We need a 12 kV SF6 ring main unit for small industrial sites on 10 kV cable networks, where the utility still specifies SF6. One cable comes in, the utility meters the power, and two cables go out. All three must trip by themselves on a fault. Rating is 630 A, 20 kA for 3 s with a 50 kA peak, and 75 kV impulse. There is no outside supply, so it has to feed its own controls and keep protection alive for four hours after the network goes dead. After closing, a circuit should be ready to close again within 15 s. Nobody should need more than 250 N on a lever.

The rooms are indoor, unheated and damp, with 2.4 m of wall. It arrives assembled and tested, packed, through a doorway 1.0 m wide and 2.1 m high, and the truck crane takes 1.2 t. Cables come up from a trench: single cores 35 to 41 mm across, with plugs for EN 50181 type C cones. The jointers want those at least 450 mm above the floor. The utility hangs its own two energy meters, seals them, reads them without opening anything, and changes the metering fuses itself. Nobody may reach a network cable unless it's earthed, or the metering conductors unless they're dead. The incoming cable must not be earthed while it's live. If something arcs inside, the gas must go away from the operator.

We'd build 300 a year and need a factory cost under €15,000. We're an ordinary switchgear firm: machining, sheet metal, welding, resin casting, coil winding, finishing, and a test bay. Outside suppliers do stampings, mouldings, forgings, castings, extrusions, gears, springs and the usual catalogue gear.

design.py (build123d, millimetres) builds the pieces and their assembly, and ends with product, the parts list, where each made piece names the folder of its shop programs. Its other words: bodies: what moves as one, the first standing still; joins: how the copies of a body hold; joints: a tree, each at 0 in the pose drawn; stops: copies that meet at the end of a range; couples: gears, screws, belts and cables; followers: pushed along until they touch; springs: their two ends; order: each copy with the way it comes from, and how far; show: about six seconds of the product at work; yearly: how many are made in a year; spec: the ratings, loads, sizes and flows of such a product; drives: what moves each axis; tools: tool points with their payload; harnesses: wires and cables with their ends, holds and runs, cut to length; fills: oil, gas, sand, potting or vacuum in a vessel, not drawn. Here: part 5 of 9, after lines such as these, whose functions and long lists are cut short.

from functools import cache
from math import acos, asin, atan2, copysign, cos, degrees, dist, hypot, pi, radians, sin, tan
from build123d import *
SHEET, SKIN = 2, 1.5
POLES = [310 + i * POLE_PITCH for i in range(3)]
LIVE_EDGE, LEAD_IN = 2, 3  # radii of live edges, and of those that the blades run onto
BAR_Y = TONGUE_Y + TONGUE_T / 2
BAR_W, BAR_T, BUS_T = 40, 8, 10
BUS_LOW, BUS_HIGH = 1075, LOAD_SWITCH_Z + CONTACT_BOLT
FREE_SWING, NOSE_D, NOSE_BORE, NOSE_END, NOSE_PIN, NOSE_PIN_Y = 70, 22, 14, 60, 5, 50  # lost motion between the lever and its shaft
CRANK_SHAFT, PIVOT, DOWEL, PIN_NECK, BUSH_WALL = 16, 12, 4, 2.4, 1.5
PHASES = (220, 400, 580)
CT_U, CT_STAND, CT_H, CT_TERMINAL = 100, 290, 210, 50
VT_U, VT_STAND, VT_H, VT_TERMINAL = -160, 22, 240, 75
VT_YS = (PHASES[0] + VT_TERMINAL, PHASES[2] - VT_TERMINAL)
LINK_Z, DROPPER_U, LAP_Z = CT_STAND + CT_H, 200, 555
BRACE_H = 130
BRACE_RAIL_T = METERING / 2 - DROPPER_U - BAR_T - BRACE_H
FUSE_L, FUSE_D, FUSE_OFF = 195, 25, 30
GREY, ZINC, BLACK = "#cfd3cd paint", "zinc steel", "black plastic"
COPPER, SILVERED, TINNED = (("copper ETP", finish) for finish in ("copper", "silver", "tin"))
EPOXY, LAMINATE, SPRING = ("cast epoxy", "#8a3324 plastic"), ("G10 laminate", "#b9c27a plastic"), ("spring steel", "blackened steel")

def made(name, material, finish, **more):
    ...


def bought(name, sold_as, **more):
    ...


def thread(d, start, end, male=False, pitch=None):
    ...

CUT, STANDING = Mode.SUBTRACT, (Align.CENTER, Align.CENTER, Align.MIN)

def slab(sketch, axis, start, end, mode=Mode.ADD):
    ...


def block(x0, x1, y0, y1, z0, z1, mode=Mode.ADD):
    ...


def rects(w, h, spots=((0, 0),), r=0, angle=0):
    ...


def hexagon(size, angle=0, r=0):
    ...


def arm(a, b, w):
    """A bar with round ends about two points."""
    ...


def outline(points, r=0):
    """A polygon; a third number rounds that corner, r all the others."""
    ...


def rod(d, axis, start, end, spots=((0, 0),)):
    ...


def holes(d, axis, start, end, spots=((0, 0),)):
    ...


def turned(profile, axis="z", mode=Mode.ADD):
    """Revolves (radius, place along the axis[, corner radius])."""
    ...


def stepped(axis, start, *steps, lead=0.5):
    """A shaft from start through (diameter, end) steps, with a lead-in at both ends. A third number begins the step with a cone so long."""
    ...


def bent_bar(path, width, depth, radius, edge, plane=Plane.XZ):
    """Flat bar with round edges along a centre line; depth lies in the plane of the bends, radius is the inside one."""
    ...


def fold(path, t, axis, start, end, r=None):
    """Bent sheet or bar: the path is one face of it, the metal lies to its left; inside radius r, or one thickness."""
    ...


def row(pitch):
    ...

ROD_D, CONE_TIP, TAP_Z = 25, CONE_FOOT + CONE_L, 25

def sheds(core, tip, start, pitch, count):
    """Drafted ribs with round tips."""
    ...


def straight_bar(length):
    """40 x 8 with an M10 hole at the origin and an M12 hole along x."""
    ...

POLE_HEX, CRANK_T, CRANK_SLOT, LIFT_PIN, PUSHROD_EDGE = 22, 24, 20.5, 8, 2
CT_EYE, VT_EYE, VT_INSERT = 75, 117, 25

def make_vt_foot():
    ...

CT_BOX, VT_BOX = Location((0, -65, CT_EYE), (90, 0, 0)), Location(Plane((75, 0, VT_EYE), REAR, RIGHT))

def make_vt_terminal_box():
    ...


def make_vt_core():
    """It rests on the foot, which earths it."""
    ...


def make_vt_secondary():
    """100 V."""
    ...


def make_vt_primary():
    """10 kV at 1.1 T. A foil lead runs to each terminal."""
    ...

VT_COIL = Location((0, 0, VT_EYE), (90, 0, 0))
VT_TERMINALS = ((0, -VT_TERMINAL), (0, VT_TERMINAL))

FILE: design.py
@made("VT body", *EPOXY)
def make_vt_body():
    with BuildPart() as p:
        slab(rects(150, 200, r=15), "z", 5, 200)
        fillet(p.edges().group_by(Axis.Z)[-1], 4)
        with Locations(*((u, y, 200) for u, y in VT_TERMINALS)):
            Cone(20, 16, VT_H - 203, align=STANDING)
        holes(20, "z", VT_H - VT_INSERT, VT_H, VT_TERMINALS)
        block(-27.5, 27.5, -60, 60, 5, 15, CUT)
        for insert in (make_vt_core(), VT_COIL * make_vt_secondary(), VT_COIL * make_vt_primary(), VT_BOX * make_vt_terminal_box(), make_vt_foot()):
            add(insert, mode=CUT)
    return p.part


@bought("Post insulator", "epoxy post insulator 12 kV, 210 high, M12", material="cast resin", finish="#8a3324 plastic", grams=1100,
        threads=[thread(12, [0, 0, 0], [0, 0, 24]), thread(12, [0, 0, CT_H], [0, 0, CT_H - 24])])
def make_post_insulator():
    with BuildPart() as p:
        turned([(0, 0), (28, 0), *sheds(28, 40, 45, 30, 5), (28, CT_H, 3), (0, CT_H)])
        holes(12, "z", 0, 24)
        holes(12, "z", CT_H - 24, CT_H)
    return p.part


@bought("Brace insulator", "epoxy post insulator 12 kV, 130 high, M10, 4 kN", material="cast resin", finish="#8a3324 plastic", grams=560,
        threads=[thread(10, [0, 0, 0], [0, 0, 18]), thread(10, [0, 0, BRACE_H], [0, 0, BRACE_H - 18])])
def make_brace_insulator():
    """Holds a corner of the bars against the 1.3 kN of a through fault; the lap's bolt goes into its insert."""
    with BuildPart() as p:
        turned([(0, 0), (23, 0), *sheds(23, 36, 20, 18, 6), (23, BRACE_H, 3), (0, BRACE_H)])
        holes(10, "z", 0, 18)
        holes(10, "z", BRACE_H - 18, BRACE_H)
    return p.part

@made("Brace rail", "structural steel S355", GREY)
def make_brace_rail():
    """Ties the feet of three insulators, whose fault forces cancel in it."""
    with BuildPart() as p:
        slab(rects(PHASES[2] - PHASES[0] + 80, 100, r=5), "z", 0, BRACE_RAIL_T)
        holes(11, "z", 0, BRACE_RAIL_T, row(PHASES[1] - PHASES[0]))
    return p.part


def cross_path(left, right):
    """The centre line of a bar that lies on the transformers; an end at DROPPER_U turns up to its dropper."""
    up, half = LAP_Z + 20 - LINK_Z, BAR_T / 2
    ends = [[(u - copysign(half, u), up), (u - copysign(half, u), half)] if abs(u) == DROPPER_U else [(u, half)] for u in (left, right)]
    return ends[0] + ends[1][::-1]


CROSS_IN, CROSS_OUT = cross_path(-DROPPER_U, CT_U - CT_TERMINAL + 20), cross_path(CT_U + CT_TERMINAL - 20, DROPPER_U)
CROSS_THROUGH = cross_path(-DROPPER_U, DROPPER_U)


def cross_bar(path, bolts):
    with BuildPart() as p:
        bent_bar(path, BAR_W, BAR_T, 1.5 * BAR_T, LIVE_EDGE)
        holes(11, "x", -DROPPER_U, DROPPER_U, [(0, LAP_Z - LINK_Z)])
        holes(13.5, "z", 0, BAR_T, [(u, 0) for u in bolts])
        if path[0][0] < VT_U:
            holes(8, "z", 0, BAR_T, [(VT_U, 0)])
    return p.part


CLIP_THREAD = [thread(8, [VT_U, 0, 0], [VT_U, 0, BAR_T])]


@made("Cross bar in", *TINNED, threads=CLIP_THREAD)
def make_cross_bar_in():
    return cross_bar(CROSS_IN, [CT_U - CT_TERMINAL])


@made("Cross bar out", *TINNED)
def make_cross_bar_out():
    return cross_bar(CROSS_OUT, [CT_U + CT_TERMINAL])


@made("Cross bar through", *TINNED, threads=CLIP_THREAD)
def make_cross_bar_through():
    return cross_bar(CROSS_THROUGH, [CT_U])


def dropper_ends(phase, bus_z):
    return (PHASES[phase], LAP_Z), (POLES[phase] + BAR_Y, bus_z)


def dropper(phase, bus_z):
    """Epoxy-coated between its laps."""
    return straight_bar(dist(*dropper_ends(phase, bus_z)))


@made("Dropper A", "copper ETP", "yellow paint")
def make_dropper_a():
    return dropper(0, BUS_LOW)


@made("Dropper B", "copper ETP", "green paint")
def make_dropper_b():
    return dropper(1, BUS_LOW)


@made("Dropper C", "copper ETP", "red paint")
def make_dropper_c():
    return dropper(2, BUS_LOW)


@made("Riser A", "copper ETP", "yellow paint")
def make_riser_a():
    return dropper(0, BUS_HIGH)


@made("Riser B", "copper ETP", "green paint")
def make_riser_b():
    return dropper(1, BUS_HIGH)


@made("Riser C", "copper ETP", "red paint")
def make_riser_c():
    return dropper(2, BUS_HIGH)


STAR = PHASES[1] - VT_YS[0] - VT_TERMINAL


@made("VT bridge", *TINNED, threads=[thread(8, [0, 0, 5], [0, 0, 0])])
def make_vt_bridge():
    with BuildPart() as p:
        slab(arm((0, -STAR), (0, STAR), 25), "z", 0, 5)
        holes(9, "z", 0, 5, [(0, -STAR), (0, STAR)])
        holes(8, "z", 0, 5)
    return p.part


@bought("Joint boot", "insulating boot 12 kV for a bolted end of 40 x 8 bar, push-on", material="silicone", finish="#b0382c rubber", grams=35)
def make_joint_boot():
    """It covers the bolt's head, and its lips close behind the bar."""
    w = BAR_W / 2
    with BuildPart() as p:
        slab(outline([(-32, -w - 3, 0), (w + 3, -w - 3), (w + 3, w + 3), (-32, w + 3, 0)], 3), "z", -3, BAR_T + 2.5)
        stepped("z", -14, (34, -3), lead=2)
        block(-32, w, -w, w, 0, BAR_T, CUT)
        block(-32, w - 0.8, 0.8 - w, w - 0.8, BAR_T, BAR_T + 5, CUT)
        holes(28, "z", -11, 0)
    return p.part


@bought("Boot collar", "insulating collar 12 kV for a bushing end of 44, closes a 40 x 8 bar boot", material="silicone", finish="#b0382c rubber", grams=16)
def make_boot_collar():
    """It covers the lap's face and the rod, and laps 10 onto the resin, so that no metal is bare where the phases stand at 140.
    Its bores are moulded 3 % under size, and grip."""
    w, resin, moulded = BAR_W / 2 - 0.8, BAR_T + 5, 0.97
    with BuildPart() as p:
        block(-32, w, -w, w, BAR_T, resin)
        rod(50, "z", resin - 2.5, resin + 10)
        holes(44 * moulded, "z", resin, resin + 10)
        holes(ROD_D * moulded, "z", BAR_T, resin)
    return p.part


@bought("Fuse clip", "fuse clip for 25 mm caps, with foot", material="phosphor bronze", finish="silver", grams=45)
def make_fuse_clip():
    with BuildPart() as p:
        rod(FUSE_D + 3, "z", 22, 44, [(-FUSE_OFF, 0)])
        block(-FUSE_OFF - 15, -FUSE_OFF - 4, -15, 15, 22, 44, CUT)
        fold([(FUSE_D / 2 - FUSE_OFF + 0.5, 44), (FUSE_D / 2 - FUSE_OFF + 0.5, 0), (12, 0)], 3, "y", -11, 11)
        holes(FUSE_D, "z", 22, 44, [(-FUSE_OFF, 0)])
        holes(9, "z", 0, 3)
    return p.part


@bought("VT fuse", "voltage transformer fuse 12 kV 0.5 A, 25 x 195", material="porcelain", finish="white", grams=200)
def make_vt_fuse():
    with BuildPart() as p:
        stepped("z", 0, (FUSE_D, 30), (FUSE_D - 1, FUSE_L - 30), (FUSE_D, FUSE_L))
    return p.part


# ================================================================ fasteners
def hex_bolt(d, length, washer=0):
    flats, head = {8: (13, 5.3), 10: (16, 6.4), 12: (18, 7.5)}[d]
    with BuildPart() as p:
        stepped("z", -length, (d, 1))
        slab(hexagon(flats), "z", washer, washer + head)
        if washer:
            rod(2.2 * d, "z", 0, washer)
    return p.part


def hex_nut(d, flats, height):
    with BuildPart() as p:
        slab(hexagon(flats), "z", 0, height)
        holes(d, "z", 0, height)
    return p.part


def pan_screw(d, length, head, height, point=0.3):
    with BuildPart() as p:
        turned([(0, -length), (max(d / 2 - point, 0.4), -length), (d / 2, point - length), (d / 2, 0), (head / 2, 0), (head / 2, height, 0.6 * height), (0, height)])
        for angle in (0, 90):
            slab(rects(0.45 * head, 0.1 * head, angle=angle), "z", height / 2, height, CUT)
    return p.part


def bar_bolt(d, length):
    return {"material": "steel 8.8", "finish": ZINC, "threads": [thread(d, [0, 0, 0], [0, 0, -length], True)]}


@bought("Bolt M8x16", "ISO4017 M8x16")
def make_bolt_m8x16():
    return hex_bolt(8, 16)


@bought("Bolt M8x20", "ISO4017 M8x20")
def make_bolt_m8x20():
    return hex_bolt(8, 20)


@bought("Bolt M8x30", "ISO4017 M8x30")
def make_bolt_m8x30():
    return hex_bolt(8, 30)


@bought("Bolt M8x40", "ISO4017 M8x40")
def make_bolt_m8x40():
    return hex_bolt(8, 40)


@bought("Bolt M10x20", "ISO4017 M10x20")
def make_bolt_m10x20():
    return hex_bolt(10, 20)


@bought("Bar bolt M8x16", "hexagon bolt M8x16 with captive conical washer, DIN 6900-5", grams=15, **bar_bolt(8, 16))
def make_bar_bolt_m8x16():
    return hex_bolt(8, 16, 2)


@bought("Bar bolt M8x20", "hexagon bolt M8x20 with captive conical washer, DIN 6900-5", grams=17, **bar_bolt(8, 20))
def make_bar_bolt_m8x20():
    return hex_bolt(8, 20, 2)


@bought("Bar bolt M10x25", "hexagon bolt M10x25 with captive conical washer, DIN 6900-5", grams=32, **bar_bolt(10, 25))
def make_bar_bolt_m10x25():
    return hex_bolt(10, 25, 2.5)


@bought("Bar bolt M10x30", "hexagon bolt M10x30 with captive conical washer, DIN 6900-5", grams=35, **bar_bolt(10, 30))
def make_bar_bolt_m10x30():
    return hex_bolt(10, 30, 2.5)


@bought("Bar bolt M12x25", "hexagon bolt M12x25 with captive conical washer, DIN 6900-5", grams=50, **bar_bolt(12, 25))
def make_bar_bolt_m12x25():
    return hex_bolt(12, 25, 3)


@bought("Nut M8", "ISO4032 M8")
def make_nut_m8():
    return hex_nut(8, 13, 6.8)


@bought("Screw M3x8", "ISO7045 M3x8")
def make_screw_m3x8():
    return pan_screw(3, 8, 5.6, 2.4)


@bought("Screw M3x16", "ISO7045 M3x16")
def make_screw_m3x16():
    return pan_screw(3, 16, 5.6, 2.4)


@bought("Screw M4x5", "ISO7045 M4x5")
def make_screw_m4x5():
    return pan_screw(4, 5, 8, 3.1)


@bought("Screw M4x8", "ISO7045 M4x8")
def make_screw_m4x8():
    return pan_screw(4, 8, 8, 3.1)


@bought("Screw M4x12", "ISO7045 M4x12")
def make_screw_m4x12():
    return pan_screw(4, 12, 8, 3.1)


@bought("Screw M6x8", "ISO7045 M6x8")
def make_screw_m6x8():
    return pan_screw(6, 8, 12, 4.6)


@bought("Screw M6x12", "ISO7045 M6x12")
def make_screw_m6x12():
    return pan_screw(6, 12, 12, 4.6)


@bought("Sheet screw", "TAPPING 4.2x9.5")
def make_sheet_screw():
    return pan_screw(4.2, 9.5, 8, 3.4, 3.3)


@bought("Fascia screw", "TAPPING 6.3x13")
def make_fascia_screw():
    return pan_screw(6.3, 13, 12, 5, 5)


@bought("Deck screw", "WOOD 5x50")
def make_deck_screw():
    with BuildPart() as p:
        turned([(0, -50), (0.5, -50), (2.5, -46), (2.5, -2.5), (5, 0), (0, 0)])
    return p.part


@bought("Coach screw", "coach screw DIN 571 8 x 20", material="steel", finish=ZINC, grams=12, threads=[thread(8, [0, 0, 0], [0, 0, -20], True, -3.6)])
def make_coach_screw():
    return hex_bolt(8, 20)


def blind_rivet(grip):
    with BuildPart() as p:
        turned([(1, 1.5), (4.75, 0.5), (4.75, 0), (2.4, 0), (2.4, -grip), (3.4, -grip), (3.4, -grip - 2), (2.4, -grip - 4), (1, -grip - 4)])
    return p.part


@bought("Frame rivet", "blind rivet ISO 15979 4.8 x 10, as set", material="mild steel", finish=ZINC, grams=2.3, set=True)
def make_frame_rivet():
    return blind_rivet(2 * SHEET)


@bought("Door rivet", "blind rivet ISO 15979 4.8 x 8, as set", material="mild steel", finish=ZINC, grams=2, set=True)
def make_door_rivet():
    return blind_rivet(SKIN + SHEET)


@bought("Eye bolt", "eye bolt DIN580 M10, 230 kg, steel C15E, zinc-plated", material="forged steel C15E", finish=ZINC, grams=110,
        threads=[thread(10, [0, 0, -17], [0, 0, 0], True)])
def make_eye_bolt():
    with BuildPart() as p:
        turned([(0, -17), (5, -17), (5, 0), (12.5, 0), (12.5, 3), (8, 8), (0, 8)])
        with Locations(Location((0, 0, 22.8), (90, 0, 0))):
            Torus(17.5, 5)
    return p.part


def dowel(d, length):
    with BuildPart() as p:
        stepped("z", 0, (d, length))
    return p.part


@bought("Lift pin", "ISO2338 8x35")
def make_lift_pin():
    return dowel(LIFT_PIN, 35)


@bought("Keeper pin", "ISO2338 4x30")
def make_keeper_pin():
    return dowel(DOWEL, 30)


@bought("Trip dog", "ISO2338 4x20")
def make_trip_dog():
    return dowel(DOWEL, 20)


@bought("Nose pin", "hardened dowel pin ISO 8734 5 m6 x 22, 60 HRC", material="bearing steel", finish="steel", grams=3.4)
def make_nose_pin():
    return dowel(NOSE_PIN + 0.01, NOSE_D)


def necked_pin(length):
    with BuildPart() as p:
        stepped("z", 0, (DOWEL, length - 2.7), (PIN_NECK, length - 1.3), (DOWEL, length))
    return p.part


@bought("Lever pin", "grooved pin with neck DIN 1469 C 4 x 30", material="steel", finish="steel", grams=2.9)
def make_lever_pin():
    return necked_pin(30)


@bought("Pawl pin", "grooved pin with neck DIN 1469 C 4 x 20", material="steel", finish="steel", grams=1.9)
def make_pawl_pin():
    return necked_pin(20)


@bought("Return pin", "grooved pin with neck DIN 1469 C 4 x 12", material="steel", finish="steel", grams=1.1)
def make_return_pin():
    return necked_pin(12)
